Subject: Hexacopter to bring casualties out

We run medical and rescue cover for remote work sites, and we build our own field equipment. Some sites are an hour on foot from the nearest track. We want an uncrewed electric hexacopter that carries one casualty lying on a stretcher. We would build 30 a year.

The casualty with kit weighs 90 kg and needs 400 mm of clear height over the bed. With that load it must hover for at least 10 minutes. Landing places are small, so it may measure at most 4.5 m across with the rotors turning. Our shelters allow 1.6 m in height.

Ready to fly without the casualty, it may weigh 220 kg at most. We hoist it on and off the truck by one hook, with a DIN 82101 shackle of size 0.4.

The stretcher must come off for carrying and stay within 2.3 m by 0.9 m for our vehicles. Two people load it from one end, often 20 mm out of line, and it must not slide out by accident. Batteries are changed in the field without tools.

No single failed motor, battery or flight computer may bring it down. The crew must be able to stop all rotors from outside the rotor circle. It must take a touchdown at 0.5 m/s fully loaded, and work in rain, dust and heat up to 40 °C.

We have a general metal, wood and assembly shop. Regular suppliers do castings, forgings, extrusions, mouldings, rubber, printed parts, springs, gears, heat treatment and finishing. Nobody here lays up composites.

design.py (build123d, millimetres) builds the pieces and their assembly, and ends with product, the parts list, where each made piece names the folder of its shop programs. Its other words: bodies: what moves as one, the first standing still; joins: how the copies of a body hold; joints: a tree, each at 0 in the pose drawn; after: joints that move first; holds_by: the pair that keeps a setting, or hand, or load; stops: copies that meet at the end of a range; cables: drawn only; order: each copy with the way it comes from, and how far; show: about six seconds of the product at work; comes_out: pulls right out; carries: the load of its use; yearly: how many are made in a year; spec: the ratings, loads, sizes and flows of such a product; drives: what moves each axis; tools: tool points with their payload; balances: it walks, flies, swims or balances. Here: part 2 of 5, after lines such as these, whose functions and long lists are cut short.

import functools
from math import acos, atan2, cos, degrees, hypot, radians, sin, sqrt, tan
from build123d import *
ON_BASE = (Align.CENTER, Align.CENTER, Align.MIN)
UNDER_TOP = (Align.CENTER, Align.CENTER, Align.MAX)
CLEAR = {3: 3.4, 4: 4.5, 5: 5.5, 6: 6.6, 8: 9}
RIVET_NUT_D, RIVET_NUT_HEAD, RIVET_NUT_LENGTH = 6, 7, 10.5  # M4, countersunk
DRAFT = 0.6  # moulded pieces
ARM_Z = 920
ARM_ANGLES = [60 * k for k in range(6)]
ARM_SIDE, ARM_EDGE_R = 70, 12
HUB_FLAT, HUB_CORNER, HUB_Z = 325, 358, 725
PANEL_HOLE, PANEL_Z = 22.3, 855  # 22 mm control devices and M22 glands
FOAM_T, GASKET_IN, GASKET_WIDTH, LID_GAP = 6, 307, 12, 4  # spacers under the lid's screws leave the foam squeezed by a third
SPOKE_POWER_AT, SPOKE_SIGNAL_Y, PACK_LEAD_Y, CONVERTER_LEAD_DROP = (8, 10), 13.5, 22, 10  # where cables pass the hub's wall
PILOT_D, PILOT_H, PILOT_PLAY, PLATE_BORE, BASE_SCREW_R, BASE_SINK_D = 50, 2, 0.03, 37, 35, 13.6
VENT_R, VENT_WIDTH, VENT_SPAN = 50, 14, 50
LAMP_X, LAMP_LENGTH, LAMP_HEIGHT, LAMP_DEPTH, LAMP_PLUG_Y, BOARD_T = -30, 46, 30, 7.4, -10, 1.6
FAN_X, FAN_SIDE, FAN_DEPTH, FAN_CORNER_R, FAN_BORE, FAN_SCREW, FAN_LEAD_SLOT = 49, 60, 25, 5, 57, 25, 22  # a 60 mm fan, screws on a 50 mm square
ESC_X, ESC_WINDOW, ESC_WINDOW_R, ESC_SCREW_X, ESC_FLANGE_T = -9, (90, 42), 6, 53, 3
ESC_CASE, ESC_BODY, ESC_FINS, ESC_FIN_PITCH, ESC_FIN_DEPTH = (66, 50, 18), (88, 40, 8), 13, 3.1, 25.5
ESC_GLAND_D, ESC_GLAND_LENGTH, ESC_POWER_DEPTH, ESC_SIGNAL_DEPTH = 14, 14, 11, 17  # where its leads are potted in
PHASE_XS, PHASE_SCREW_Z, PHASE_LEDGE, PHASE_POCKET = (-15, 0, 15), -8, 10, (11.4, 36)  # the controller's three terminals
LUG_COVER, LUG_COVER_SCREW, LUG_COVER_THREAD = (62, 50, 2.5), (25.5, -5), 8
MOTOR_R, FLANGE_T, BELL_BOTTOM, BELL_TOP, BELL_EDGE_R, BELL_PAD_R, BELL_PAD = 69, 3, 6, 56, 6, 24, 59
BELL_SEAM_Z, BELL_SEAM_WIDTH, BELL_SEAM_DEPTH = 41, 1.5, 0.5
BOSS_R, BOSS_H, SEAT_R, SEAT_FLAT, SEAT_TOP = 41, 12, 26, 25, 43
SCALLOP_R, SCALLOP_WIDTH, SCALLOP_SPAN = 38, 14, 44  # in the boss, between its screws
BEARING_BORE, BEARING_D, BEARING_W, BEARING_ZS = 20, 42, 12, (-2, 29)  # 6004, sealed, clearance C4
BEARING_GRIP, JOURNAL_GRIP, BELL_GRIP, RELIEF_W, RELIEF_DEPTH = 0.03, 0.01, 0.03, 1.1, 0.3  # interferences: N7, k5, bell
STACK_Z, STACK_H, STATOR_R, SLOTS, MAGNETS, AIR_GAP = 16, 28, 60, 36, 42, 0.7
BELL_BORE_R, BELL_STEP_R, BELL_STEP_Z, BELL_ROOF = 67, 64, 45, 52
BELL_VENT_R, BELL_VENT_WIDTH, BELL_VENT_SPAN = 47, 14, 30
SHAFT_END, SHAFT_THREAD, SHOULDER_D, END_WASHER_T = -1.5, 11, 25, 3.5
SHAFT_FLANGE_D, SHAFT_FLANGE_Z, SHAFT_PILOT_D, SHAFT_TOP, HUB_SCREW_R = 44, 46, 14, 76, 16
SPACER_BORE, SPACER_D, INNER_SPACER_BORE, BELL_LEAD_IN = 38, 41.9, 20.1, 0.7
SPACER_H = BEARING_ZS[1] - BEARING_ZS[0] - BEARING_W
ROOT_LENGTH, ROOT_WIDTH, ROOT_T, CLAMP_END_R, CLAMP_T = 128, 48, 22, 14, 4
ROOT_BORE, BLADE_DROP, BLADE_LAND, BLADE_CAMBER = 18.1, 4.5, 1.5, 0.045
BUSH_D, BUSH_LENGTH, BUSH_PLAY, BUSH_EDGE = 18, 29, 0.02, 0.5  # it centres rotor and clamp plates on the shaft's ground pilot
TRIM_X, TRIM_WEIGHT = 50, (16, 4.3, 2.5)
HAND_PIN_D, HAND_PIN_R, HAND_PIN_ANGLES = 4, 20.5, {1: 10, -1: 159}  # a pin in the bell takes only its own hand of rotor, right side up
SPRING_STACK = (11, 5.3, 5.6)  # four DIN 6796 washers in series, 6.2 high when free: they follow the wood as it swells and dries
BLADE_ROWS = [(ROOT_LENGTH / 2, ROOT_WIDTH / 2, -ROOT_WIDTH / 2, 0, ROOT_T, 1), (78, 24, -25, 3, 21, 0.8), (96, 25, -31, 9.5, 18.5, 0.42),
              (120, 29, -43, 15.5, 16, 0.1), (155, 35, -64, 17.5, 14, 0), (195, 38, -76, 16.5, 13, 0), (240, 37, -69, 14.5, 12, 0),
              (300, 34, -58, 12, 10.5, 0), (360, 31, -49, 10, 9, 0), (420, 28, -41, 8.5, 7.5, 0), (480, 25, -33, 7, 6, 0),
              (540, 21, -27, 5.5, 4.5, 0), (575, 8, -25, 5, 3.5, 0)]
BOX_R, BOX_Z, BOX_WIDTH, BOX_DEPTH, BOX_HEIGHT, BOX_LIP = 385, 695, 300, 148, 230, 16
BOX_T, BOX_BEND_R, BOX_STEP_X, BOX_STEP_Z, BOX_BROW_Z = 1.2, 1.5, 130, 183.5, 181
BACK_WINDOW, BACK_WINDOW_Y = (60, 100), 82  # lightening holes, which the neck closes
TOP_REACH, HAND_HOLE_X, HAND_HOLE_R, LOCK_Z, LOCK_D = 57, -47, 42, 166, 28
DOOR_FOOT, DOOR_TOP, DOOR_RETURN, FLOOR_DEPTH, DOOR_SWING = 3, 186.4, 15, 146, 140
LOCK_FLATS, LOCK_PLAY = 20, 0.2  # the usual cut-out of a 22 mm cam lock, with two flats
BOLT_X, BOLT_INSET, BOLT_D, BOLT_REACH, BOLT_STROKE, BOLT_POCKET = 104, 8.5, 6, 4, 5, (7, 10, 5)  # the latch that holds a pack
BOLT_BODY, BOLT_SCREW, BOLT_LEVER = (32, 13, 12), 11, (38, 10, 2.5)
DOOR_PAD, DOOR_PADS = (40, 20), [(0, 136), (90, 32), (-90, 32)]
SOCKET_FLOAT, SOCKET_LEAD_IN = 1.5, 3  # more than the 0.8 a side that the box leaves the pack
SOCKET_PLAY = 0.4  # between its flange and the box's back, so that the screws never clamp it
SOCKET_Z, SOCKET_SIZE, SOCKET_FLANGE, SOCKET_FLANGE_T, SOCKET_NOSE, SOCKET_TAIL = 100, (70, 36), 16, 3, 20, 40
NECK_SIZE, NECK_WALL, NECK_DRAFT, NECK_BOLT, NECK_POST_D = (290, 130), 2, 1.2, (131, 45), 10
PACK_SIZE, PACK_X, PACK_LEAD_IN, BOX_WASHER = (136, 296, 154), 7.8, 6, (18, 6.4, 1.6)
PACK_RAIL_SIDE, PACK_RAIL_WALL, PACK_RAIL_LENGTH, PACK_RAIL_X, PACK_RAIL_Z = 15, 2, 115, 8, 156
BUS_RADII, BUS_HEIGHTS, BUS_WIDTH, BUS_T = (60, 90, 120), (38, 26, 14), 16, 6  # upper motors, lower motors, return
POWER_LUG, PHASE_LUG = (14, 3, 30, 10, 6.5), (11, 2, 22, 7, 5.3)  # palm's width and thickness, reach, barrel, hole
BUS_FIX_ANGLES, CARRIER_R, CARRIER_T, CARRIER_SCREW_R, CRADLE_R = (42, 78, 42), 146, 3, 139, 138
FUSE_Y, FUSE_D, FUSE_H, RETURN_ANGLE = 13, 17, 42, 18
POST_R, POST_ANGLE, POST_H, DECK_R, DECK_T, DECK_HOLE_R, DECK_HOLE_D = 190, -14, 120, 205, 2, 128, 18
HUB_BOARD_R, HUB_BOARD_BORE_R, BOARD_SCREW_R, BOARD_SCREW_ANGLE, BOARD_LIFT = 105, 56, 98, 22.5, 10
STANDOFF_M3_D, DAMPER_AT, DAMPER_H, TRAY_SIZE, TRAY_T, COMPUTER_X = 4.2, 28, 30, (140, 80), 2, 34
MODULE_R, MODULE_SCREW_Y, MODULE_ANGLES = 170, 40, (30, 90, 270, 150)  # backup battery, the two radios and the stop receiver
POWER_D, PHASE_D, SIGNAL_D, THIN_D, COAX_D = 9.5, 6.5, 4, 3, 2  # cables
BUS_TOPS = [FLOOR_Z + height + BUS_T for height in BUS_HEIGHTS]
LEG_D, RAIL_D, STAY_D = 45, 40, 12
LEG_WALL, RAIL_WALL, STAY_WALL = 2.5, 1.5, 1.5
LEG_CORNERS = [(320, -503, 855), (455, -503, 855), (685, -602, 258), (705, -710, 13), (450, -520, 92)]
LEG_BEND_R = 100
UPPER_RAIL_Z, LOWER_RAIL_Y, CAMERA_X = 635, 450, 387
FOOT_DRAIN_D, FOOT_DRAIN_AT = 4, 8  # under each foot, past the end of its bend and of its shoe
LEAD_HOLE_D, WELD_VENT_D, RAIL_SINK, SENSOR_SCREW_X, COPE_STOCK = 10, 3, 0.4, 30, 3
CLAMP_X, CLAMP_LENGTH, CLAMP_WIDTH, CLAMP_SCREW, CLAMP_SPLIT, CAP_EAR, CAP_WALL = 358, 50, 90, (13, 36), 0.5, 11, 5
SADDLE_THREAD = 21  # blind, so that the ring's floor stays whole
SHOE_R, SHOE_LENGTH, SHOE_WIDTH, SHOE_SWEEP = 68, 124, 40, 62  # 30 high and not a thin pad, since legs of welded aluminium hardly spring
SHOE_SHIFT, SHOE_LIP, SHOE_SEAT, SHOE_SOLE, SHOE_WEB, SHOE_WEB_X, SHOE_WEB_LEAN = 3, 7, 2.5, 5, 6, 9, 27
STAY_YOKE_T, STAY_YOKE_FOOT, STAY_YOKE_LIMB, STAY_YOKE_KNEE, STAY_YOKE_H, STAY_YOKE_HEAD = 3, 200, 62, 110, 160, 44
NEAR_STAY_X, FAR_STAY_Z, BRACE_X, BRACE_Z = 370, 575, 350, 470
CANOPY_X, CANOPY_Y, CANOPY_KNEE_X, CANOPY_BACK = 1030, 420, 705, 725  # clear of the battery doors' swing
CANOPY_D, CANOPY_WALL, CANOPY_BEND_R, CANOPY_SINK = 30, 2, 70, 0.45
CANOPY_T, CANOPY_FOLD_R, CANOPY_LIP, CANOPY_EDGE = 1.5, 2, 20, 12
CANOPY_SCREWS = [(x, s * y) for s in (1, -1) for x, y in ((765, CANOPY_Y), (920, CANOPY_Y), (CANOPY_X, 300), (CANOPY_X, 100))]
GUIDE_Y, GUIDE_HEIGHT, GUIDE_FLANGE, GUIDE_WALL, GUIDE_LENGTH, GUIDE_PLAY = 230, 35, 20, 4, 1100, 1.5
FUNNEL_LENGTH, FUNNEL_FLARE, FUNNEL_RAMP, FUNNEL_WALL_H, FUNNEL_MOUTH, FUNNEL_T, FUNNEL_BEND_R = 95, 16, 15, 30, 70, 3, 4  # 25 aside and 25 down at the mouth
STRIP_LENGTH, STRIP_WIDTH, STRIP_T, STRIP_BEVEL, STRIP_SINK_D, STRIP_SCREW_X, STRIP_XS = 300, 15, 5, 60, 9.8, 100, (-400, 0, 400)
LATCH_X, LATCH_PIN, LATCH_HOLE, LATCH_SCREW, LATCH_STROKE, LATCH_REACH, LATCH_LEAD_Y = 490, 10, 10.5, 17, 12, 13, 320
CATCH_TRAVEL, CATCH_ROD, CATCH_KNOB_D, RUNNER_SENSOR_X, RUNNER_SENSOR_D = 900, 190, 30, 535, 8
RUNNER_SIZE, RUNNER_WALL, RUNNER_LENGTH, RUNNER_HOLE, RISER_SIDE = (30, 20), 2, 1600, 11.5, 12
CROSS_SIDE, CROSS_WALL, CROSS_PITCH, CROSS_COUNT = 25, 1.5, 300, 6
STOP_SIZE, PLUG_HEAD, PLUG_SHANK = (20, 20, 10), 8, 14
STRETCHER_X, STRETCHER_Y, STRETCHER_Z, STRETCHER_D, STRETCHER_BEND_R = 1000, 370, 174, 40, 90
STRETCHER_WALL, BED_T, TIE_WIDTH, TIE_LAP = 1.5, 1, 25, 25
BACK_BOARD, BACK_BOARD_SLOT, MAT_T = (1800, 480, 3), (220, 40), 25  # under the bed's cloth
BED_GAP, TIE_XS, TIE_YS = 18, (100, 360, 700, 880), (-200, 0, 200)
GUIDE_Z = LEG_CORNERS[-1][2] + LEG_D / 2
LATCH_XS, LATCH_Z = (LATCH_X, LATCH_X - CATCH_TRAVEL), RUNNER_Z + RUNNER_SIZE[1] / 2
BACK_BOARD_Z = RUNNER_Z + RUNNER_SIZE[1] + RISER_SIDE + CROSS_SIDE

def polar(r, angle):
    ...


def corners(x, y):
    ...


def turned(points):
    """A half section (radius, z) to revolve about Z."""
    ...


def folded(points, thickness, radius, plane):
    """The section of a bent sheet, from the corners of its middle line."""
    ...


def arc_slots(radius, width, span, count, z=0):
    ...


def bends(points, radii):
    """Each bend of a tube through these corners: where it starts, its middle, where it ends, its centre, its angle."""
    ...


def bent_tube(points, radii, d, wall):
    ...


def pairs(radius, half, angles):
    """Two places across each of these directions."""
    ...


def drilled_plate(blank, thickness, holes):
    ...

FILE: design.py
# ---------------------------------------------------------------- motor and rotor

def base_profile():
    bore, pilot, lip = (BEARING_D - BEARING_GRIP) / 2, PILOT_D / 2, BEARING_ZS[1] + BEARING_W
    return [(bore + 0.5, -PILOT_H), (pilot - 0.5, -PILOT_H), (pilot, 0.5 - PILOT_H), (pilot, 0), (MOTOR_R, 0), (MOTOR_R, FLANGE_T), (BOSS_R, FLANGE_T),
            (BOSS_R, BOSS_H), (SEAT_R, BOSS_H), (SEAT_R, SEAT_TOP - 0.5), (SEAT_R - 0.5, SEAT_TOP), (PLATE_BORE / 2, SEAT_TOP),
            (PLATE_BORE / 2, lip), (bore, lip), (bore, 0.5 - PILOT_H)]


def make_motor_base():
    with BuildPart() as base:
        revolve(turned(base_profile()), Axis.Z)
        extrude(arc_slots(VENT_R, VENT_WIDTH, VENT_SPAN, 4), amount=FLANGE_T, dir=(0, 0, 1), mode=Mode.SUBTRACT)
        extrude(arc_slots(SCALLOP_R, SCALLOP_WIDTH, SCALLOP_SPAN, 4, FLANGE_T), amount=BOSS_H, dir=(0, 0, 1), mode=Mode.SUBTRACT)
        with Locations((SEAT_FLAT + 2, 0, BOSS_H)):  # flat that clocks the stator
            Box(4, 2 * SEAT_R, SEAT_TOP, align=ON_BASE, mode=Mode.SUBTRACT)
        with PolarLocations(BASE_SCREW_R, 4, 45):
            Hole(3)
    return base.part


def spacer(outside, bore):
    with BuildPart() as part:
        Cylinder(outside / 2, SPACER_H, align=ON_BASE)
        chamfer(part.edges().filter_by(GeomType.CIRCLE), 0.4)
        Hole(bore / 2)
    return part.part


def make_bearing_spacer():
    return spacer(SPACER_D, SPACER_BORE)


def make_inner_spacer():
    """It backs the deep inner ring while the shaft is pressed in, and is faced to suit its bearings, so that the end washer preloads them lightly."""
    return spacer(SHOULDER_D, INNER_SPACER_BORE)


def shaft_profile(stock=0):
    """Stock is what the lathe leaves on the three ground seats."""
    r, pilot, loose = [d / 2 + stock for d in (BEARING_BORE + JOURNAL_GRIP, SHAFT_PILOT_D + BELL_GRIP, SHAFT_PILOT_D - BUSH_PLAY)]
    shoulder, relief = BEARING_ZS[1] + BEARING_W, BEARING_BORE / 2 - RELIEF_DEPTH
    return [(0, SHAFT_END), (r - stock - 0.5, SHAFT_END), (r, SHAFT_END + 0.5 + stock),
            (r, shoulder - RELIEF_W), (relief, shoulder - RELIEF_W), (relief, shoulder), (SHOULDER_D / 2, shoulder), (SHOULDER_D / 2, SHAFT_FLANGE_Z),
            (SHAFT_FLANGE_D / 2, SHAFT_FLANGE_Z), (SHAFT_FLANGE_D / 2, BELL_ROOF), (pilot, BELL_ROOF), (pilot, BELL_PAD - 1), (loose, BELL_PAD - 0.5),
            (loose, SHAFT_TOP - 0.5 - stock), (loose - stock - 0.5, SHAFT_TOP), (0, SHAFT_TOP)]


def make_motor_shaft():
    with BuildPart() as shaft:
        revolve(turned(shaft_profile()), Axis.Z)
        with Locations(Pos(0, 0, SHAFT_END) * Rot(180, 0, 0)):
            Hole(2.5, SHAFT_THREAD)
        with PolarLocations(HUB_SCREW_R, 4, 45):
            Hole(2.5)
    return shaft.part


def hand_pin_spots():
    """Where a bell can take its pin: for either hand, on an upper or a lower motor."""
    return [polar(HAND_PIN_R, s * angle) for angle in HAND_PIN_ANGLES.values() for s in (1, -1)]


def make_motor_bell():
    bore = SHAFT_PILOT_D / 2
    with BuildPart() as bell:
        with BuildSketch(Plane.XZ) as section:
            Polygon((BELL_BORE_R + 0.5, BELL_BOTTOM), (MOTOR_R, BELL_BOTTOM), (MOTOR_R, BELL_TOP), (BELL_PAD_R + BELL_PAD - BELL_TOP, BELL_TOP), (BELL_PAD_R, BELL_PAD),
                    (bore, BELL_PAD), (bore, BELL_ROOF + BELL_LEAD_IN), (bore + BELL_LEAD_IN, BELL_ROOF), (BELL_STEP_R, BELL_ROOF), (BELL_STEP_R, BELL_STEP_Z), (BELL_BORE_R, BELL_STEP_Z),
                    (BELL_BORE_R, BELL_BOTTOM + 0.5), align=None)
            fillet(section.vertices().group_by(Axis.X)[-1].sort_by(Axis.Y)[-1], BELL_EDGE_R)
            with Locations((MOTOR_R, BELL_SEAM_Z)):
                Rectangle(2 * BELL_SEAM_DEPTH, BELL_SEAM_WIDTH, align=(Align.CENTER, Align.MIN), mode=Mode.SUBTRACT)
        revolve(axis=Axis.Z)
        extrude(arc_slots(BELL_VENT_R, BELL_VENT_WIDTH, BELL_VENT_SPAN, 6), amount=BELL_PAD, dir=(0, 0, 1), mode=Mode.SUBTRACT)
        with PolarLocations(HUB_SCREW_R, 4, 45):
            Hole(CLEAR[5] / 2)
        with Locations(*hand_pin_spots()):
            Hole(HAND_PIN_D / 2)
    return bell.part


def make_rotor_bush():
    with BuildPart() as bush:
        Cylinder((BUSH_D - BUSH_PLAY) / 2, BUSH_LENGTH)
        Hole(SHAFT_PILOT_D / 2)
        chamfer(bush.edges().filter_by(GeomType.CIRCLE), BUSH_EDGE)
    return bush.part


def make_clamp_plate():
    """The outer one of a pair carries the trim weights."""
    with BuildPart() as plate:
        with BuildSketch():
            RectangleRounded(ROOT_LENGTH, ROOT_WIDTH, CLAMP_END_R)
        extrude(amount=CLAMP_T)
        Hole(BUSH_D / 2)
        with PolarLocations(TRIM_X, 2):
            Hole(2)
        with PolarLocations(HUB_SCREW_R, 4, 45):
            Hole(CLEAR[5] / 2)
        with Locations(*hand_pin_spots()):
            Hole(CLEAR[HAND_PIN_D] / 2)
    return plate.part


def blade_point(row, hand, f, side):
    """On a section's top (side 1) or underside (-1), that fraction of the chord behind the leading edge."""
    radius, lead, trail, pitch, thickness, square = row
    y, land = lead - f * (lead - trail), BLADE_LAND + square * (ROOT_T - BLADE_LAND)
    middle = y * tan(radians(pitch)) + (1 - square) * (4 * BLADE_CAMBER * (lead - trail) * f * (1 - f) - BLADE_DROP)
    return Vector(radius, hand * y, middle + side * (land + (thickness - land) * 2.6 * sqrt(f) * (1 - f)) / 2)


def blade_section(row, hand):
    """A cambered aerofoil with a land at each edge."""
    fractions, steps = (0, 0.03, 0.1, 0.22, 0.4, 0.6, 0.8, 1), [0, 0.04, 0.11, 0.23, 0.41, 0.6, 0.8, 1]
    upper, lower = [[blade_point(row, hand, f, side) for f in fractions] for side in (1, -1)]
    return Face(Wire([Edge.make_spline(upper, parameters=steps), Edge.make_line(upper[-1], lower[-1]),
                      Edge.make_spline(lower, parameters=steps), Edge.make_line(lower[0], upper[0])]))


def blade(hand):
    with BuildPart() as part:
        loft([blade_section(row, hand) for row in BLADE_ROWS])
    return part.part


def rotor(hand):
    """Hand 1 lifts when it turns anticlockwise, seen from above."""
    one = blade(hand)
    with BuildPart() as part:
        Box(ROOT_LENGTH, ROOT_WIDTH, ROOT_T)
        with PolarLocations(0, 2):
            add(one)
        Hole(ROOT_BORE / 2)
        with PolarLocations(HUB_SCREW_R, 4, 45):
            Hole(CLEAR[5] / 2)
        with PolarLocations(HAND_PIN_R, 2, HAND_PIN_ANGLES[hand]):
            Hole(CLEAR[HAND_PIN_D] / 2)
    return part.part


def make_rotor_ccw():
    return rotor(1)


def make_rotor_cw():
    return rotor(-1)


# ---------------------------------------------------------------- battery boxes

BOX_HALF, LIP_MID = BOX_WIDTH / 2 - BOX_T / 2, BOX_WIDTH / 2 + BOX_T / 2
BOX_EDGE = 3
BROW_HALF = BOX_WIDTH / 2 - BOX_EDGE
BROW_BAR_LENGTH = BOX_WIDTH - 2 * BOX_T - 0.4
SOCKET_ROOM, SOCKET_RECESS = [side + 2 * SOCKET_FLOAT for side in SOCKET_SIZE], SOCKET_FLANGE_T + SOCKET_PLAY
BOLT_Y, BOLT_Z, PACK_RAIL_MID = BOX_T + BOLT_INSET - BOX_WIDTH / 2, PACK_RAIL_Z + PACK_RAIL_WALL, PACK_RAIL_X + PACK_RAIL_LENGTH / 2
CAM_GRIP = BOX_DEPTH + BOX_T - BOX_STEP_X + PACK_RAIL_WALL  # from the door's face to the back of the brow bar


def box_line():
    return [(BOX_DEPTH, -BOX_HALF), (BOX_T / 2, -BOX_HALF), (BOX_T / 2, BOX_HALF), (BOX_DEPTH, BOX_HALF)]


def box_back_openings():
    with BuildSketch() as openings:
        with Locations((0, SOCKET_Z)):
            RectangleRounded(*SOCKET_ROOM, 6)
            with GridLocations(2 * BACK_WINDOW_Y, 1, 2, 1):
                RectangleRounded(*BACK_WINDOW, 15)
            with Locations(*corners(*NECK_BOLT)):
                Circle(CLEAR[6] / 2)
    return openings.sketch


def bolt_screws():
    """Where a pack latch's screws pass the side of the box and its rail: x and z."""
    return [(BOLT_X + s * BOLT_SCREW, BOLT_Z + BOLT_BODY[2] / 2) for s in (1, -1)]


def make_battery_box():
    with BuildPart() as box:
        extrude(folded(box_line(), BOX_T, BOX_BEND_R, Plane.XY.offset(BOX_EDGE)), amount=BOX_HEIGHT - 2 * BOX_EDGE, dir=(0, 0, 1))
        with Locations((BOX_STEP_X, 0, BOX_STEP_Z)):
            Box(BOX_DEPTH, 2 * BOX_WIDTH, BOX_HEIGHT, align=(Align.MIN, Align.CENTER, Align.MIN), mode=Mode.SUBTRACT)
        extrude(Plane.YZ * box_back_openings(), amount=BOX_T, mode=Mode.SUBTRACT)
        with BuildSketch(Plane.XZ.offset(BOX_WIDTH / 2)), Locations(*bolt_screws()):
            Circle(CLEAR[3] / 2)
        extrude(amount=-BOX_T, mode=Mode.SUBTRACT)
    return box.part


def lip_line(z, lip):
    return [(-LIP_MID, lip), (-LIP_MID, z), (LIP_MID, z), (LIP_MID, lip)]


def make_box_floor():
    with BuildPart() as floor:
        extrude(folded(lip_line(BOX_T / 2, BOX_LIP), BOX_T, BOX_BEND_R, Plane.YZ), amount=FLOOR_DEPTH, dir=(1, 0, 0))
    return floor.part


def brow_line():
    return [(-TOP_REACH, BOX_HEIGHT - BOX_T / 2), (BOX_STEP_X + BOX_T / 2, BOX_HEIGHT - BOX_T / 2), (BOX_STEP_X + BOX_T / 2, BOX_BROW_Z)]


def make_box_top():
    with BuildPart() as top:
        extrude(folded(brow_line(), BOX_T, BOX_BEND_R, Plane.XZ), amount=BROW_HALF, both=True)
        extrude(folded(lip_line(BOX_HEIGHT - BOX_T / 2, BOX_HEIGHT - BOX_LIP), BOX_T, BOX_BEND_R, Plane.YZ), amount=BOX_STEP_X - BOX_EDGE, dir=(1, 0, 0))
        with Locations((HAND_HOLE_X, 0, BOX_HEIGHT)):
            Hole(HAND_HOLE_R, 2 * BOX_T)
    return top.part


def door_line():
    x, z = BOX_DEPTH + BOX_T / 2, DOOR_TOP - BOX_T / 2
    return [(x, DOOR_FOOT), (x, z), (BOX_DEPTH - DOOR_RETURN, z)]


def lock_cut_out():
    with BuildSketch() as cut_out:
        with Locations((0, LOCK_Z)):
            Circle(PANEL_HOLE / 2)
            Rectangle(LOCK_D, LOCK_FLATS + LOCK_PLAY, mode=Mode.INTERSECT)
    return cut_out.sketch


def make_box_door():
    """Shut, it stiffens the floor's front edge through the whole length of its hinge."""
    with BuildPart() as door:
        extrude(folded(door_line(), BOX_T, BOX_BEND_R, Plane.XZ), amount=BOX_WIDTH / 2, both=True)
        extrude(Plane.YZ.offset(BOX_DEPTH) * lock_cut_out(), amount=2 * BOX_T, both=True, mode=Mode.SUBTRACT)
    return door.part


def make_door_pad():
    """The shut door squeezes it by 30 %, and so keeps the pack in its socket."""
    with BuildPart() as pad:
        with BuildSketch():
            RectangleRounded(*DOOR_PAD, 3)
        extrude(amount=-FOAM_T)
    return pad.part


def angle_bar(length):
    with BuildPart() as bar:
        with BuildSketch(Plane.YZ):
            Rectangle(PACK_RAIL_SIDE, PACK_RAIL_WALL, align=Align.MIN)
            Rectangle(PACK_RAIL_WALL, PACK_RAIL_SIDE, align=Align.MIN)
        extrude(amount=length / 2, both=True)
    return bar.part


def pack_rail_holes():
    """For the latch's bolt and screws: where each starts, its way and its diameter."""
    return ([((BOLT_X - PACK_RAIL_MID, BOLT_INSET, 0), (0, 0, 1), BOLT_D + 0.2)]
            + [((x - PACK_RAIL_MID, 0, z - PACK_RAIL_Z), (0, 1, 0), CLEAR[3]) for x, z in bolt_screws()])


def make_pack_rail():
    with BuildPart() as rail:
        add(angle_bar(PACK_RAIL_LENGTH))
        for at, along, d in pack_rail_holes():
            with BuildSketch(Plane(at, z_dir=along)):
                Circle(d / 2)
            extrude(amount=PACK_RAIL_WALL, mode=Mode.SUBTRACT)
    return rail.part


def make_brow_bar():
    """The door lock's cam turns behind it; it takes the pull to the sides of the box."""
    return angle_bar(BROW_BAR_LENGTH)


NECK_LENGTH, NECK_BORE = BOX_R - HUB_FLAT, NECK_POST_D + 0.4


def neck_room():
    """The hollow of a neck, round the tubes for its four posts and under the dish for the socket's flange."""
    with BuildPart() as room:
        with BuildSketch(Plane.XY.offset(-NECK_LENGTH)):
            RectangleRounded(NECK_SIZE[0] - 2 * NECK_WALL, NECK_SIZE[1] - 2 * NECK_WALL, 13 - NECK_WALL)
        extrude(amount=NECK_LENGTH - NECK_WALL, taper=NECK_DRAFT)
        with BuildSketch(Plane.XY.offset(-NECK_LENGTH)):
            with Locations(*corners(*NECK_BOLT)):
                Circle(NECK_BORE / 2 + NECK_WALL)
        extrude(amount=NECK_LENGTH, taper=-DRAFT, mode=Mode.SUBTRACT)
        with BuildSketch(Plane.XY.offset(-SOCKET_RECESS - NECK_WALL)):
            RectangleRounded(*[side + SOCKET_FLANGE + 2 * NECK_WALL for side in SOCKET_ROOM], 6 + NECK_WALL)
        extrude(amount=NECK_WALL + SOCKET_RECESS, taper=-DRAFT, mode=Mode.SUBTRACT)
    return room.part


def make_box_neck():
    with BuildPart() as neck:
        with BuildSketch(Plane.XY.offset(-NECK_LENGTH)):
            RectangleRounded(*NECK_SIZE, 13)
        extrude(amount=NECK_LENGTH, taper=NECK_DRAFT)
        add(neck_room(), mode=Mode.SUBTRACT)
        with BuildSketch(Plane.XY.offset(-SOCKET_RECESS)):
            RectangleRounded(*[side + SOCKET_FLANGE for side in SOCKET_ROOM], 6)
        extrude(amount=SOCKET_RECESS, taper=-DRAFT, mode=Mode.SUBTRACT)
        with BuildSketch():
            RectangleRounded(*SOCKET_ROOM, 6)
        extrude(amount=-NECK_LENGTH, mode=Mode.SUBTRACT)
        with BuildSketch(Plane.XY.offset(-NECK_LENGTH)):
            with Locations(*corners(*NECK_BOLT)):
                Circle(NECK_BORE / 2)
        extrude(amount=NECK_LENGTH, taper=-DRAFT, mode=Mode.SUBTRACT)
    return neck.part


# ---------------------------------------------------------------- distribution and avionics

def fuse_spots(ring):
    """Fuses on the upper motors' ring (0) or the lower motors' (1), one for each arm."""
    y = FUSE_Y * (1 - 2 * ring)
    return [tuple(Vector(sqrt(BUS_RADII[ring] ** 2 - y * y), y).rotate(Axis.Z, a))[:2] for a in ARM_ANGLES]


def terminals(ring):
    """One screw for each lug, on top of the ring; x runs along the cable."""
    radius, y = BUS_RADII[ring], SPOKE_POWER_AT[0]
    spots = [(a + 30, 0) for a in ARM_ANGLES[ring::2]] if ring < 2 else [spot for a in ARM_ANGLES for spot in ((a, y), (a, -y), (a + RETURN_ANGLE, 0))]
    return [Rot(0, 0, angle) * Pos(sqrt(radius**2 - beside**2), beside, BUS_TOPS[ring]) for angle, beside in spots]


def bus_fix_spots(ring):
    return [polar(BUS_RADII[ring], BUS_FIX_ANGLES[ring] + a) for a in ARM_ANGLES[::2]]


def carrier_studs():
    return [polar(CARRIER_SCREW_R, BUS_FIX_ANGLES[2] + a) for a in ARM_ANGLES[::2]]


def bus_threads(ring):
    return [(*at, 6) for at in [tuple(place.position)[:2] for place in terminals(ring)] + (fuse_spots(ring) if ring < 2 else [])]


def bus_blank(ring):
    with BuildSketch() as blank:
        Circle(BUS_RADII[ring] + BUS_WIDTH / 2)
        Circle(BUS_RADII[ring] - BUS_WIDTH / 2, mode=Mode.SUBTRACT)
    return blank.sketch


def bus_ring(ring):
    return drilled_plate(bus_blank(ring), BUS_T, bus_threads(ring) + [(*at, 4) for at in bus_fix_spots(ring)])


def make_upper_bus():
    return bus_ring(0)


def make_lower_bus():
    return bus_ring(1)


def make_return_bus():
    return bus_ring(2)


def make_bus_carrier():
    """Each ring lies 12 above the next one out, so that its lugs and cables pass well clear of the other poles."""
    ledge = 3
    with BuildPart() as carrier:
        with BuildSketch():
            Circle(CARRIER_R)
            Circle(BUS_RADII[0] - BUS_WIDTH / 2 - ledge, mode=Mode.SUBTRACT)
        extrude(amount=CARRIER_T)
        for ring, (radius, height) in enumerate(zip(BUS_RADII, BUS_HEIGHTS)):
            inner, outer = radius - BUS_WIDTH / 2, radius + BUS_WIDTH / 2
            revolve(turned([(inner - 2.3, 0), (inner, 0), (inner, height - 2 * ledge), (inner + ledge, height - ledge), (inner + ledge, height), (inner - 0.3, height),
                            (inner - 0.3, height + BUS_T), (inner - 2.3, height + BUS_T)]), Axis.Z)
            revolve(turned([(outer - 2, 0), (outer, 0), (outer, height), (outer - 2, height)]), Axis.Z)
            with Locations(*bus_fix_spots(ring)):
                Cylinder(7, height, align=ON_BASE)
            with Locations(*[(x, y, height) for x, y in bus_fix_spots(ring)]):
                Hole(1.4, BUS_HEIGHTS[2] - CARRIER_T)
        for k, angle in enumerate(ARM_ANGLES):  # a cradle for each pack's plus cable, with an eye for its tie
            height = BUS_HEIGHTS[k % 2] + BUS_T + POWER_LUG[3] / 2
            with Locations(Rot(0, 0, angle + 30) * Pos(CRADLE_R, 0, height)):
                Box(8, POWER_D + 6, height, align=UNDER_TOP)
                Cylinder(POWER_D / 2 + 0.1, 8, rotation=(0, 90, 0), mode=Mode.SUBTRACT)
                with Locations((0, 0, -POWER_D)):
                    Box(4, 2 * POWER_D, 2, mode=Mode.SUBTRACT)
        with Locations(*carrier_studs()):
            Hole(CLEAR[4] / 2)
    return carrier.part


def board_screws():
    return [polar(BOARD_SCREW_R, a + BOARD_SCREW_ANGLE) for a in ARM_ANGLES]


def module_studs():
    return pairs(MODULE_R, MODULE_SCREW_Y, MODULE_ANGLES)


def deck_studs():
    return corners(DAMPER_AT, DAMPER_AT) + module_studs()


def deck_holes():
    return [(*at, 4) for at in deck_studs()] + [(*at, STANDOFF_M3_D) for at in board_screws()]


def deck_blank():
    with BuildSketch() as blank:
        Circle(DECK_R)
        with PolarLocations(POST_R, 6, POST_ANGLE):
            Circle(CLEAR[5] / 2, mode=Mode.SUBTRACT)
        with PolarLocations(DECK_HOLE_R, 6, 30):
            Circle(DECK_HOLE_D / 2, mode=Mode.SUBTRACT)
        with PolarLocations(152, 6):
            Circle(30, mode=Mode.SUBTRACT)
    return blank.sketch


def make_avionics_deck():
    return drilled_plate(deck_blank(), DECK_T, deck_holes())


def make_avionics_tray():
    with BuildPart() as tray:
        with BuildSketch():
            RectangleRounded(*TRAY_SIZE, 10)
            with Locations(*corners(DAMPER_AT, DAMPER_AT)):
                Circle(CLEAR[4] / 2, mode=Mode.SUBTRACT)
        extrude(amount=TRAY_T)
    return tray.part


def make_hub_board():
    with BuildPart() as board:
        Cylinder(HUB_BOARD_R, BOARD_T, align=ON_BASE)
        Hole(HUB_BOARD_BORE_R)
        with Locations(*board_screws()):
            Hole(1.6)
    return board.part


# ---------------------------------------------------------------- landing gear

LOOP_CORNERS = LEG_CORNERS + [(x, -y, z) for x, y, z in reversed(LEG_CORNERS)]
LOOP_RADII = [LEG_BEND_R] * 8
LEG_WAY = (Vector(LEG_CORNERS[2]) - Vector(LEG_CORNERS[1])).normalized()
CROSS_X, CROSS_Z = LEG_CORNERS[-1][0], LEG_CORNERS[-1][2]
CLAMP_Y, CLAMP_Z = -LEG_CORNERS[0][1], LEG_CORNERS[0][2]


def on_leg(z):
    """The middle of the near right leg at that height."""
    top = Vector(LEG_CORNERS[1])
    return top + LEG_WAY * ((z - top.Z) / LEG_WAY.Z)


def flipped(point, x=1, y=1):
    return Vector(point.X * x, point.Y * y, point.Z)


RAIL_END = on_leg(UPPER_RAIL_Z)
BRACE_WAY = (Vector(-1, 0, 0) + LEG_WAY * LEG_WAY.X).normalized()  # square to the leg, toward the rail


def loop_holes():
    """Cable holes and drains in a leg loop: a point on the tube's middle, the way out, the diameter."""
    foot = bends(LOOP_CORNERS, LOOP_RADII)[2][2]
    inboard = (Vector(LEG_CORNERS[-1]) - foot).normalized()
    drain, down = foot + inboard * FOOT_DRAIN_AT, (Vector(0, 0, -1) + inboard * inboard.Z).normalized()
    return [hole for s in (1, -1) for hole in ((Vector(CROSS_X, s * LATCH_LEAD_Y, CROSS_Z), Vector(0, 0, 1), LEAD_HOLE_D), (flipped(RAIL_END, y=s), flipped(BRACE_WAY, y=s), 20),
                                               (flipped(drain, y=s), flipped(down, y=s), FOOT_DRAIN_D))]


def make_leg_loop():
    with BuildPart() as loop:
        add(bent_tube(LOOP_CORNERS, LOOP_RADII, LEG_D, LEG_WALL))
        for at, way, d in loop_holes():
            with Locations(Plane(at, z_dir=way)):
                Cylinder(d / 2, 0.6 * LEG_D, align=ON_BASE, mode=Mode.SUBTRACT)
    return loop.part


def coped_rail(half, way, holes):
    """A rail along X, coped at both ends to legs that run this way."""
    with BuildPart() as rail:
        Cylinder(RAIL_D / 2, 2 * half, rotation=(0, 90, 0))
        Cylinder(RAIL_D / 2 - RAIL_WALL, 2 * half, rotation=(0, 90, 0), mode=Mode.SUBTRACT)
        for s in (1, -1):
            with Locations(Plane((s * half, 0, 0), z_dir=flipped(way, s))):
                Cylinder(LEG_D / 2, 4 * LEG_D, mode=Mode.SUBTRACT)
        for x, d in holes:
            with Locations((x, 0, RAIL_D / 2)):
                if d == RIVET_NUT_D:
                    CounterSinkHole(d / 2, RIVET_NUT_HEAD / 2 + RAIL_SINK, RAIL_D / 2, counter_sink_angle=90)
                else:
                    Cylinder(d / 2, RAIL_D / 2, align=UNDER_TOP, mode=Mode.SUBTRACT)
    return rail.part


def upper_rail_holes():
    return [(s * CAMERA_X + x, d) for s in (1, -1) for x, d in ((0, LEAD_HOLE_D), (-SENSOR_SCREW_X, RIVET_NUT_D), (SENSOR_SCREW_X, RIVET_NUT_D))]


def make_upper_rail():
    return coped_rail(RAIL_END.X, LEG_WAY, upper_rail_holes())


def make_lower_rail():
    return coped_rail(CROSS_X, Vector(0, 1, 0), [(0, WELD_VENT_D)])


def canopy_corners():
    half = [(RAIL_END.X, RAIL_END.Y, 0), (CANOPY_KNEE_X, -CANOPY_Y, 0), (CANOPY_X, -CANOPY_Y, 0)]
    return half + [(x, -y, z) for x, y, z in reversed(half)]


def make_canopy_hoop():
    """It meets the legs opposite the upper rails, which take its bending. The holes for its rivet nuts vent it while it is welded."""
    with BuildPart() as hoop:
        add(bent_tube(canopy_corners(), [CANOPY_BEND_R] * 4, CANOPY_D, CANOPY_WALL))
        for s in (1, -1):
            with Locations(Plane((RAIL_END.X, s * RAIL_END.Y, 0), z_dir=flipped(LEG_WAY, y=s))):
                Cylinder(LEG_D / 2, 4 * LEG_D, mode=Mode.SUBTRACT)
        for x, y in CANOPY_SCREWS:
            with Locations(Pos(x, y, CANOPY_D / 2) * Rot(0, 0, 90 * (x == CANOPY_X))):  # turned along the tube, whose crest the rim touches
                CounterSinkHole(RIVET_NUT_D / 2, RIVET_NUT_HEAD / 2 + CANOPY_SINK, CANOPY_D / 2, counter_sink_angle=90)
    return hoop.part


def make_canopy():
    """It keeps downwash and blades from the casualty's head or feet; a lip stiffens its free edge, and rain runs off at both sides."""
    line = [(CANOPY_BACK, CANOPY_LIP), (CANOPY_BACK, CANOPY_T / 2), (CANOPY_X + CANOPY_EDGE, CANOPY_T / 2)]
    half = CANOPY_Y + CANOPY_EDGE
    with BuildPart() as canopy:
        extrude(folded(line, CANOPY_T, CANOPY_FOLD_R, Plane.XZ.offset(half)), amount=2 * half, dir=(0, 1, 0))
        fillet(canopy.edges().filter_by(Axis.Z).group_by(Axis.X)[-1], CANOPY_BEND_R + CANOPY_EDGE)
        with Locations(*CANOPY_SCREWS):
            Hole(CLEAR[4] / 2)
    return canopy.part


LOWER_RAIL_AT = Vector(0, -LOWER_RAIL_Y, CROSS_Z)
SIDE_UP = (flipped(RAIL_END, 0) - LOWER_RAIL_AT).normalized()
SIDE_FRAME = Plane(LOWER_RAIL_AT + SIDE_UP * (RAIL_D / 2), x_dir=(1, 0, 0), z_dir=Vector(1, 0, 0).cross(SIDE_UP))


def stay_yoke_outline():
    """An arch on two feet; the last two corners of its right half are the seat of a stay."""
    shoulder = STAY_YOKE_HEAD / 2
    half = [(0, STAY_YOKE_H - 48), (STAY_YOKE_KNEE - 40, STAY_YOKE_H - 66), (STAY_YOKE_FOOT - STAY_YOKE_LIMB, 0), (STAY_YOKE_FOOT, 0),
            (STAY_YOKE_KNEE, STAY_YOKE_H - 38), (shoulder + 14, STAY_YOKE_H - 14), (shoulder - 2, STAY_YOKE_H + 4)]
    return half + [(-x, y) for x, y in reversed(half[1:])]


def make_stay_yoke():
    with BuildPart() as yoke:
        with BuildSketch():
            Polygon(*stay_yoke_outline(), align=None)
        extrude(amount=STAY_YOKE_T)
    return yoke.part


def on_tube(axis_point, axis_way, radius, source):
    """Where a rod from source toward a tube's middle meets its skin, and the skin's normal there."""
    back = source - axis_point
    across = back - axis_way * back.dot(axis_way)
    return axis_point + back * (radius / across.length), across.normalized()


def rod_ends():
    """Both ends of the right-hand rods on the near side: a point and the normal of the face that it is welded to."""
    low, high = [Vector(*p) for p in stay_yoke_outline()[5:7]]
    edge = high - low
    seat = SIDE_FRAME.from_local_coords((low + high) / 2)
    yoke = seat, SIDE_FRAME.from_local_coords(Vector(edge.Y, -edge.X).normalized()) - SIDE_FRAME.origin
    rail = lambda x: Vector(x, RAIL_END.Y, RAIL_END.Z)
    return {"Near stay": (yoke, on_tube(rail(NEAR_STAY_X), Vector(1, 0, 0), RAIL_D / 2, seat)),
            "Far stay": (yoke, on_tube(on_leg(FAR_STAY_Z), LEG_WAY, LEG_D / 2, seat)),
            "Knee brace": (on_tube(on_leg(BRACE_Z), LEG_WAY, LEG_D / 2, rail(BRACE_X)), on_tube(rail(BRACE_X), Vector(1, 0, 0), RAIL_D / 2, on_leg(BRACE_Z)))}


ROD_TUBES = {"Near stay": (0, RAIL_D), "Far stay": (0, LEG_D), "Knee brace": (LEG_D, RAIL_D)}  # what each end is coped to; 0: the yoke's edge


def rod_cuts(name):
    """Where the saw cuts a rod's two ends, their mitres, and the copes: a point on the tube's axis, its way, its diameter."""
    (start, first), (end, last) = rod_ends()[name]
    way = (end - start).normalized()
    side = (last - way * last.dot(way)).normalized()
    cuts, mitres, copes = [], [], []
    for z, normal, s, d in zip((0, (end - start).length), (first, last), (1, -1), ROD_TUBES[name]):
        mitres.append(-degrees(atan2(normal.dot(side) * s, normal.dot(way) * s)))
        cuts.append(z - s * COPE_STOCK * (d > 0))
        copes += [(Vector(0, 0, z) + Vector(0, 0, -s * d / 2).rotate(Axis.Y, -mitres[-1]), Vector(1, 0, 0).rotate(Axis.Y, -mitres[-1]), d)] * (d > 0)
    return cuts, mitres, copes


def rod_place(name, x, y):
    (start, _), (end, last) = [(flipped(p, x, y), flipped(n, x, y)) for p, n in rod_ends()[name]]
    way = (end - start).normalized()
    return Plane(start, x_dir=last - way * last.dot(way), z_dir=way).location

def rod(name):
    cuts, mitres, copes = rod_cuts(name)
    with BuildPart() as part:
        Cylinder(STAY_D / 2, 3 * cuts[1])
        Hole(STAY_D / 2 - STAY_WALL)
        with Locations(Pos(0, 0, cuts[1] / 2) * Rot(90, 0, 0)):
            Cylinder(WELD_VENT_D / 2, STAY_D, align=ON_BASE, mode=Mode.SUBTRACT)
        for z, mitre, keep in zip(cuts, mitres, (Keep.TOP, Keep.BOTTOM)):
            split(bisect_by=Plane((0, 0, z), z_dir=(-tan(radians(mitre)), 0, 1)), keep=keep)
        for at, along, d in copes:
            with Locations(Plane(at, z_dir=along)):
                Cylinder(d / 2, 5 * STAY_D, mode=Mode.SUBTRACT)
    return part.part


def make_near_stay():
    return rod("Near stay")


def make_far_stay():
    return rod("Far stay")


def make_knee_brace():
    return rod("Knee brace")


SADDLE_H = ARM_Z - ARM_SIDE / 2 - CLAMP_Z


def saddle_section():
    with BuildSketch() as section:
        with Locations((0, (SADDLE_H + CLAMP_SPLIT) / 2)):
            Rectangle(CLAMP_WIDTH, SADDLE_H - CLAMP_SPLIT)
        Circle(LEG_D / 2, mode=Mode.SUBTRACT)
    return section.sketch


def cap_section():
    with BuildSketch() as section:
        Circle(LEG_D / 2 + CAP_WALL)
        with Locations((0, CLAMP_SPLIT + CAP_EAR / 2)):
            Rectangle(CLAMP_WIDTH, CAP_EAR)
        split(bisect_by=Plane.XZ.offset(-CLAMP_SPLIT), keep=Keep.BOTTOM)
        Circle(LEG_D / 2, mode=Mode.SUBTRACT)
        fillet([v for v in section.vertices() if abs(v.Y - CLAMP_SPLIT - CAP_EAR) < 0.01 and abs(v.X) < CLAMP_WIDTH / 2 - 1], 7.2)
    return section.sketch


def clamp_screws():
    return [(across, 0, along) for along, across in corners(*CLAMP_SCREW)]


def make_leg_saddle():
    with BuildPart() as saddle:
        extrude(saddle_section(), amount=CLAMP_LENGTH / 2, both=True)
        with Locations(*[Pos(x, CLAMP_SPLIT, z) * Rot(90, 0, 0) for x, _, z in clamp_screws()]):
            Hole(4, SADDLE_THREAD)
    return saddle.part


def make_leg_cap():
    with BuildPart() as cap:
        extrude(cap_section(), amount=CLAMP_LENGTH / 2, both=True)
        with Locations(*clamp_screws()):
            Cylinder(CLEAR[8] / 2, 3 * SADDLE_H, rotation=(90, 0, 0), mode=Mode.SUBTRACT)
    return cap.part


def shoe_frame(x=1, y=1):
    """On the tube's axis in the middle of a shoe, with x along the tube and z level; and in this frame the centre of the bend."""
    start, _, end, centre = [flipped(p, x, y) for p in bends(LOOP_CORNERS, LOOP_RADII)[2][:4]]
    normal = (end - centre).cross(start - centre).normalized()
    out = (end - centre).rotate(Axis((0, 0, 0), normal), SHOE_SWEEP / 2)
    along = normal.cross(out) * -x * y
    frame = Plane(centre + out, x_dir=along, z_dir=along.cross(Vector(0, 0, 1)))
    return frame, frame.to_local_coords(centre)


def shoe_arch(grow):
    """The room inside the tube's underside, seen from the side and grown by that much."""
    radius = LEG_BEND_R**2 / shoe_frame()[1].Y
    with BuildSketch() as arch:
        with Locations((0, radius)):
            Circle(radius + LEG_D / 2 + grow)
    return arch.sketch


def make_skid_shoe():
    """A bumper whose two webs buckle: it gives 3 under the loaded craft, 8 in a touchdown at 0.5 m/s (2.7 g) and 15 in one at 1 m/s (5 g)."""
    frame, centre = shoe_frame()
    sole = (0, (SHOE_R - frame.origin.Z) / frame.y_dir.Z)
    with BuildSketch() as windows:
        with Locations(sole):
            Circle(SHOE_R - SHOE_SOLE)
        add(shoe_arch(SHOE_SEAT), mode=Mode.SUBTRACT)
        with Locations(*[Pos(s * SHOE_WEB_X, -LEG_D / 2) * Rot(0, 0, s * SHOE_WEB_LEAN) for s in (1, -1)]):
            Rectangle(SHOE_WEB, SHOE_LENGTH, mode=Mode.SUBTRACT)
        fillet(windows.vertices(), SHOE_SEAT)
    with BuildPart() as shoe:
        with BuildSketch(Plane.XY.offset(SHOE_SHIFT)):
            with Locations(sole):
                Circle(SHOE_R)
            Rectangle(SHOE_LENGTH, 2 * SHOE_R, mode=Mode.INTERSECT)
            add([shoe_arch(-SHOE_LIP), windows.sketch], mode=Mode.SUBTRACT)
        extrude(amount=SHOE_WIDTH / 2, both=True)
        with Locations(Plane(centre, x_dir=centre, z_dir=Vector(1, 0, 0).cross(centre))):
            Torus(LEG_BEND_R, LEG_D / 2 + 0.05, mode=Mode.SUBTRACT)
    return shoe.part


# ---------------------------------------------------------------- cradle and stretcher

LATCH_RISE = LATCH_Z - GUIDE_Z - GUIDE_HEIGHT / 2
STRIP_INSET = (GUIDE_FLANGE + GUIDE_WALL) / 2
STRIP_SCREW_XS = [x + s * STRIP_SCREW_X for x in STRIP_XS for s in (-1, 1)]


def guide_wall_holes():
    """One guide serves both sides, turned end for end."""
    latch = ((0, LATCH_HOLE), (-LATCH_SCREW, 4), (LATCH_SCREW, 4))
    return [(x + beside, d) for x in LATCH_XS for beside, d in latch] + [(s * RUNNER_SENSOR_X, RUNNER_SENSOR_D) for s in (1, -1)]


def make_guide():
    """A channel that stands on its side: the lower flange bears the runner and the upper one holds it down."""
    with BuildPart() as guide:
        Box(GUIDE_LENGTH, GUIDE_HEIGHT, GUIDE_FLANGE, align=ON_BASE)
        with Locations((0, 0, GUIDE_WALL)):
            Box(GUIDE_LENGTH, GUIDE_HEIGHT - 2 * GUIDE_WALL, GUIDE_FLANGE, align=ON_BASE, mode=Mode.SUBTRACT)
        with Locations(*[Pos(x, 0, STRIP_INSET) * Rot(90, 0, 0) for x in STRIP_SCREW_XS]):  # the key reaches each screw through the upper flange
            Hole(CLEAR[4] / 2)
        for x, d in guide_wall_holes():
            with Locations((x, LATCH_RISE)):
                Hole(d / 2)
    return guide.part


FUNNEL_GAP = FUNNEL_T * sin(radians(FUNNEL_FLARE))  # at the inner edge of its wall, which the weld fills


def funnel_outlines():
    """The floor (x, y) and the wall (x, z), each from the bend. The wall's inner face is y = 0 and the floor's top z = 0; their rear edges meet the guide."""
    flare, ramp = radians(FUNNEL_FLARE), radians(FUNNEL_RAMP)
    start, r, throat = FUNNEL_T * tan(ramp), FUNNEL_BEND_R, RUNNER_SIZE[0] + GUIDE_PLAY
    rear = lambda y: (start + (y * sin(flare) - FUNNEL_GAP) / cos(flare) / cos(ramp), y)
    floor = [(start, -r), (FUNNEL_LENGTH, -r), (FUNNEL_LENGTH - FUNNEL_MOUTH * tan(flare), -FUNNEL_MOUTH), rear(-throat), rear(-r - FUNNEL_T)]
    top = FUNNEL_WALL_H / cos(ramp) + FUNNEL_LENGTH * tan(ramp)
    wall = [(start, r), (FUNNEL_LENGTH, r), (FUNNEL_LENGTH - top * tan(ramp), top - top * tan(ramp) ** 2),
            polar(FUNNEL_WALL_H, 90 + FUNNEL_RAMP), polar(r + FUNNEL_T, 90 + FUNNEL_RAMP)]
    return floor, wall


def funnel(side):
    """A ramp and a flared wall that lead the runner's nose into its guide."""
    floor, wall = funnel_outlines()
    with BuildPart() as part:
        with BuildSketch():
            Polygon(*floor, align=None)
        extrude(amount=FUNNEL_T, dir=(0, 0, -1))
        with BuildSketch(Plane.XZ):
            Polygon(*wall, align=None)
        extrude(amount=FUNNEL_T, dir=(0, 1, 0))
        with BuildSketch(Plane.YZ.offset(floor[0][0])):
            with Locations((-FUNNEL_BEND_R, FUNNEL_BEND_R)):
                Circle(FUNNEL_BEND_R + FUNNEL_T)
                Circle(FUNNEL_BEND_R, mode=Mode.SUBTRACT)
                Rectangle(FUNNEL_MOUTH, FUNNEL_MOUTH, align=(Align.MIN, Align.MAX), mode=Mode.INTERSECT)
        extrude(amount=FUNNEL_LENGTH - floor[0][0])
        if side < 0:
            mirror(about=Plane.XZ, mode=Mode.REPLACE)
    return part.part


def make_far_funnel():
    return funnel(1)


def make_near_funnel():
    return funnel(-1)


def make_guide_strip():
    half, run = STRIP_LENGTH / 2, STRIP_T * tan(radians(STRIP_BEVEL))
    with BuildPart() as strip:
        with BuildSketch(Plane.XZ):
            Polygon((-half, 0), (half, 0), (half - run, STRIP_T), (run - half, STRIP_T), align=None)
        extrude(amount=STRIP_WIDTH / 2, both=True)
        with Locations((STRIP_SCREW_X, 0, STRIP_T), (-STRIP_SCREW_X, 0, STRIP_T)):
            CounterSinkHole(CLEAR[4] / 2, STRIP_SINK_D / 2, counter_sink_angle=90)
    return strip.part


def runner_holes():
    """The catch drops into the second one while the guides still hold the drawn stretcher, and meets no other after it."""
    return [(x, RUNNER_HOLE) for x in LATCH_XS]


def make_runner():
    with BuildPart() as runner:
        Box(RUNNER_LENGTH, *RUNNER_SIZE)
        Box(RUNNER_LENGTH, *[side - 2 * RUNNER_WALL for side in RUNNER_SIZE], mode=Mode.SUBTRACT)
        for x, d in runner_holes():
            with Locations((x, 0)):
                Cylinder(d / 2, RUNNER_SIZE[0], rotation=(90, 0, 0), mode=Mode.SUBTRACT)
    return runner.part


def make_stop_block():
    with BuildPart() as block:
        Box(*STOP_SIZE)
    return block.part


def make_riser():
    """It carries a cross tube over the guide's upper flange."""
    with BuildPart() as riser:
        Box(CROSS_SIDE, RISER_SIDE, RISER_SIDE)
    return riser.part


CROSS_RISE = STRETCHER_Z - BACK_BOARD_Z + CROSS_SIDE / 2


def make_cross_tube():
    with BuildPart() as tube:
        Box(2 * STRETCHER_Y, CROSS_SIDE, CROSS_SIDE)
        Box(2 * STRETCHER_Y, CROSS_SIDE - 2 * CROSS_WALL, CROSS_SIDE - 2 * CROSS_WALL, mode=Mode.SUBTRACT)
        with Locations((STRETCHER_Y, 0, CROSS_RISE), (-STRETCHER_Y, 0, CROSS_RISE)):
            Cylinder(STRETCHER_D / 2, 2 * CROSS_SIDE, rotation=(90, 0, 0), mode=Mode.SUBTRACT)
        Cylinder(WELD_VENT_D / 2, CROSS_SIDE, align=UNDER_TOP, mode=Mode.SUBTRACT)
    return tube.part


def make_back_board():
    """With the mat on it, it spreads the casualty's weight and a landing's shock over the cross tubes."""
    length, width, thickness = BACK_BOARD
    with BuildPart() as board:
        with BuildSketch():
            RectangleRounded(length, width, 40)
            with GridLocations(CROSS_PITCH, width / 4.5, CROSS_COUNT - 1, 4):
                SlotOverall(*BACK_BOARD_SLOT, mode=Mode.SUBTRACT)
        extrude(amount=thickness)
    return board.part


STRETCHER_CORNERS = [(0, -STRETCHER_Y, 0), (STRETCHER_X, -STRETCHER_Y, 0), (STRETCHER_X, STRETCHER_Y, 0), (0, STRETCHER_Y, 0)]
STRETCHER_VENT = (STRETCHER_X, TIE_YS[-1] / 2, 0)
BED_INSET = STRETCHER_D / 2 + BED_GAP
TIES = ([Pos(end * x, s * STRETCHER_Y, 0) * Rot(0, 0, -90 * s) for s in (-1, 1) for end in (-1, 1) for x in TIE_XS]
        + [Pos(s * STRETCHER_X, y, 0) * Rot(0, 0, 90 + 90 * s) for s in (-1, 1) for y in TIE_YS])


def make_stretcher_half():
    with BuildPart() as half:
        add(bent_tube(STRETCHER_CORNERS, [STRETCHER_BEND_R] * 2, STRETCHER_D, STRETCHER_WALL))
        with Locations(STRETCHER_VENT):
            Cylinder(WELD_VENT_D / 2, STRETCHER_D, align=UNDER_TOP, mode=Mode.SUBTRACT)
    return half.part


def make_bed():
    with BuildPart() as bed:
        with BuildSketch():
            RectangleRounded(2 * (STRETCHER_X - BED_INSET), 2 * (STRETCHER_Y - BED_INSET), STRETCHER_BEND_R - BED_INSET)
        extrude(amount=BED_T)
    return bed.part



def make_stator():
    """Wound stator on its own spider; the bore has a flat."""
    with BuildPart() as stator:
        with BuildSketch(Plane.XY.offset(STACK_Z)):
            Circle(STATOR_R)
            Circle(BOSS_R + 0.5, mode=Mode.SUBTRACT)
            with PolarLocations(STATOR_R, SLOTS):
                Rectangle(8, 2.4, mode=Mode.SUBTRACT)
        extrude(amount=STACK_H)
        with Locations((0, 0, STACK_Z + STACK_H / 2)), PolarLocations(51, SLOTS, 180 / SLOTS):
            Box(11, 7, STACK_H + 10)
        with Locations((0, 0, BOSS_H)):
            Cylinder(SEAT_R + 4, STACK_H, align=ON_BASE)
        with Locations((0, 0, STACK_Z + STACK_H / 2)), PolarLocations(36, 6):
            Box(15, 6, 16)
        with BuildSketch():
            Circle(SEAT_R + 0.02)
            split(bisect_by=Plane.YZ.offset(SEAT_FLAT + 0.05), keep=Keep.BOTTOM)
        extrude(amount=SEAT_TOP, mode=Mode.SUBTRACT)
    return stator.part


def make_magnet_ring():
    face = STATOR_R + AIR_GAP
    with BuildPart() as ring:
        with BuildSketch(Plane.XY.offset(BELL_STEP_Z)):
            Circle(BELL_BORE_R - 0.03)
            Circle(face, mode=Mode.SUBTRACT)
            with PolarLocations(face, MAGNETS):
                Rectangle(6, 1.5, mode=Mode.SUBTRACT)
        extrude(amount=-STACK_H - 2)
    return ring.part


def tube(outside, bore, height):
    with BuildPart() as part:
        Cylinder(outside / 2, height, align=ON_BASE)
        Hole(bore / 2)
    return part.part


def make_bearing_inner():
    return tube(27, BEARING_BORE, BEARING_W)


def make_bearing_outer():
    return tube(BEARING_D, 27.6, BEARING_W)


def make_end_washer():
    """Its back lies at z = 0."""
    with BuildPart() as washer:
        Cylinder(SHOULDER_D / 2, END_WASHER_T, align=ON_BASE)
        with Locations((0, 0, END_WASHER_T)):
            CounterSinkHole(CLEAR[5] / 2, 5.6, counter_sink_angle=90)
    return washer.part


def make_spring_stack():
    return tube(*SPRING_STACK)


def make_trim_weight():
    return tube(*TRIM_WEIGHT)


ESC_TAIL_X = ESC_X - ESC_BODY[0] / 2
PHASE_MOUTHS = [Pos(x, -ESC_CASE[1] / 2, PHASE_LEDGE + PHASE_LUG[3] / 2) * Rot(-90, 0, 0) for x in PHASE_XS]  # z runs into a pocket, and -y up to the cover
PHASE_WALL = (ESC_CASE[1] - PHASE_POCKET[1]) / 4
LUG_COVER_SPOTS = [Pos(s * LUG_COVER_SCREW[0], LUG_COVER_SCREW[1], ESC_CASE[2] + LUG_COVER[2]) for s in (1, -1)]


def make_speed_controller():
    """Potted controller; z runs out of the arm's side and -y toward its motor, and the fins stand inside the arm. Each phase lug lies in an insulating
    pocket that keeps it from turning. The supply and signal leads leave the potting straight along the arm, and come out through the window with it."""
    with BuildPart() as controller:
        with Locations((ESC_X, 0)):
            Box(2 * ESC_SCREW_X + 8, ESC_CASE[1], ESC_FLANGE_T, align=ON_BASE)
            with GridLocations(2 * ESC_SCREW_X, 1, 2, 1):
                Hole(CLEAR[4] / 2)
        Box(*ESC_CASE, align=ON_BASE)
        with Locations(*[(x, PHASE_WALL - ESC_CASE[1] / 2, PHASE_LEDGE) for x in PHASE_XS]):
            Box(*PHASE_POCKET, ESC_CASE[2], align=(Align.CENTER, Align.MIN, Align.MIN), mode=Mode.SUBTRACT)
        with Locations(*PHASE_MOUTHS):
            Cylinder(PHASE_D / 2, PHASE_WALL, align=ON_BASE, mode=Mode.SUBTRACT)
            Box(PHASE_D, PHASE_D, PHASE_WALL, align=(Align.CENTER, Align.MAX, Align.MIN), mode=Mode.SUBTRACT)
        with Locations(*[(x, -PHASE_SCREW_Z, PHASE_LEDGE) for x in PHASE_XS]):
            Hole(2.5, PHASE_LEDGE - 1)
        with Locations(*LUG_COVER_SPOTS):
            Hole(1.5, LUG_COVER[2] + LUG_COVER_THREAD)
        with BuildSketch():
            with Locations((ESC_X, 0)):
                RectangleRounded(*ESC_BODY[:2], ESC_WINDOW_R - 1)
        extrude(amount=-ESC_BODY[2])
        with GridLocations(1, ESC_FIN_PITCH, 1, ESC_FINS):
            Box(ESC_CASE[0], 1, ESC_BODY[2] + ESC_FIN_DEPTH, align=UNDER_TOP)
        with BuildSketch(Plane.YZ.offset(ESC_TAIL_X)):
            with Locations(*[(s * SPOKE_POWER_AT[1], -ESC_POWER_DEPTH) for s in (1, -1)]):
                Circle(ESC_GLAND_D / 2)
            Rectangle(2 * SIGNAL_D, ESC_SIGNAL_DEPTH + SIGNAL_D, align=(Align.CENTER, Align.MAX))
        extrude(amount=ESC_GLAND_LENGTH, dir=(1, 0, 0))
    return controller.part


def make_lug_cover():
    """It seals the three pockets, and a tongue closes each round its lead."""
    with BuildPart() as cover:
        with Locations((0, 0, ESC_CASE[2])):
            Box(*LUG_COVER, align=ON_BASE)
        chamfer(cover.faces().sort_by(Axis.Z)[-1].edges(), 1)
        with Locations(*PHASE_MOUTHS):
            Box(PHASE_D - 0.2, PHASE_D - 1, PHASE_WALL, align=(Align.CENTER, Align.MAX, Align.MIN))
            Cylinder(PHASE_D / 2, PHASE_WALL, align=ON_BASE, mode=Mode.SUBTRACT)
        with Locations(*LUG_COVER_SPOTS):
            CounterSinkHole(CLEAR[3] / 2, 3.36, counter_sink_angle=90)
    return cover.part


def make_fan():
    """It draws through its guard, which faces +z."""
    hub = 13
    with BuildPart() as fan:
        with BuildSketch():
            RectangleRounded(FAN_SIDE, FAN_SIDE, FAN_CORNER_R)
            Circle(FAN_BORE / 2, mode=Mode.SUBTRACT)
            Circle(hub)
            with Locations(*corners(FAN_SCREW, FAN_SCREW)):
                Circle(2, mode=Mode.SUBTRACT)
        extrude(amount=FAN_DEPTH)
        with Locations((0, 0, FAN_DEPTH / 2 - 2)), PolarLocations(19, 7):
            Box(16, 1.2, 14, rotation=(40, 0, 0))
        with BuildSketch(Plane.XY.offset(FAN_DEPTH)):
            for radius in (24, 19):
                Circle(radius)
                Circle(radius - 1.5, mode=Mode.SUBTRACT)
            with PolarLocations(0, 2, angular_range=180):
                Rectangle(FAN_BORE + 1, 2)
        extrude(amount=-1.5)
    return fan.part


def lug(width, palm, reach, barrel, hole):
    """A tube lug with its palm on z = 0 and its barrel along x."""
    with BuildPart() as part:
        with BuildSketch():
            Circle(width / 2)
            Rectangle(reach / 2, width, align=(Align.MIN, Align.CENTER))
            Circle(hole / 2, mode=Mode.SUBTRACT)
        extrude(amount=palm)
        with BuildSketch(Plane.YZ.offset(reach)):
            with Locations((0, barrel / 2)):
                Circle(barrel / 2 - 0.1)
        extrude(amount=-0.62 * reach)
    return part.part


def make_power_lug():
    return lug(*POWER_LUG)


def make_phase_lug():
    return lug(*PHASE_LUG)


def make_battery_pack():
    length, width, height = PACK_SIZE
    with BuildPart() as pack:
        with BuildSketch() as plan:
            Rectangle(length, width, align=(Align.MIN, Align.CENTER))
            chamfer(plan.vertices().group_by(Axis.X)[0], PACK_LEAD_IN)
        extrude(amount=height)
        chamfer(pack.faces().filter_by(Plane.XY).edges(), 3)
        with Locations((0, 0, SOCKET_Z - BOX_T)):
            Box(2 * (SOCKET_NOSE - PACK_X), SOCKET_SIZE[0] + 0.6, SOCKET_SIZE[1] + 0.6, mode=Mode.SUBTRACT)
        with Locations((length, 0, height / 2)):  # a bar handle across a pocket
            Box(80, 120, 80, mode=Mode.SUBTRACT)
            with Locations((-8, 0, 0)):
                Cylinder(7, 122, rotation=(90, 0, 0))
        with Locations((BOLT_X - PACK_X, BOLT_Y, height)):
            Box(*BOLT_POCKET, align=UNDER_TOP, mode=Mode.SUBTRACT)
    return pack.part


def make_bolt_body():
    with BuildPart() as body:
        Box(*BOLT_BODY, align=ON_BASE)
        Cylinder(BOLT_D / 2 + 0.05, BOLT_BODY[2], align=ON_BASE, mode=Mode.SUBTRACT)
        with BuildSketch(Plane.XZ), Locations((0, BOLT_BODY[2] / 2)), GridLocations(2 * BOLT_SCREW, 1, 2, 1):
            Circle(1.5)
        extrude(amount=BOLT_BODY[1], both=True, mode=Mode.SUBTRACT)
    return body.part
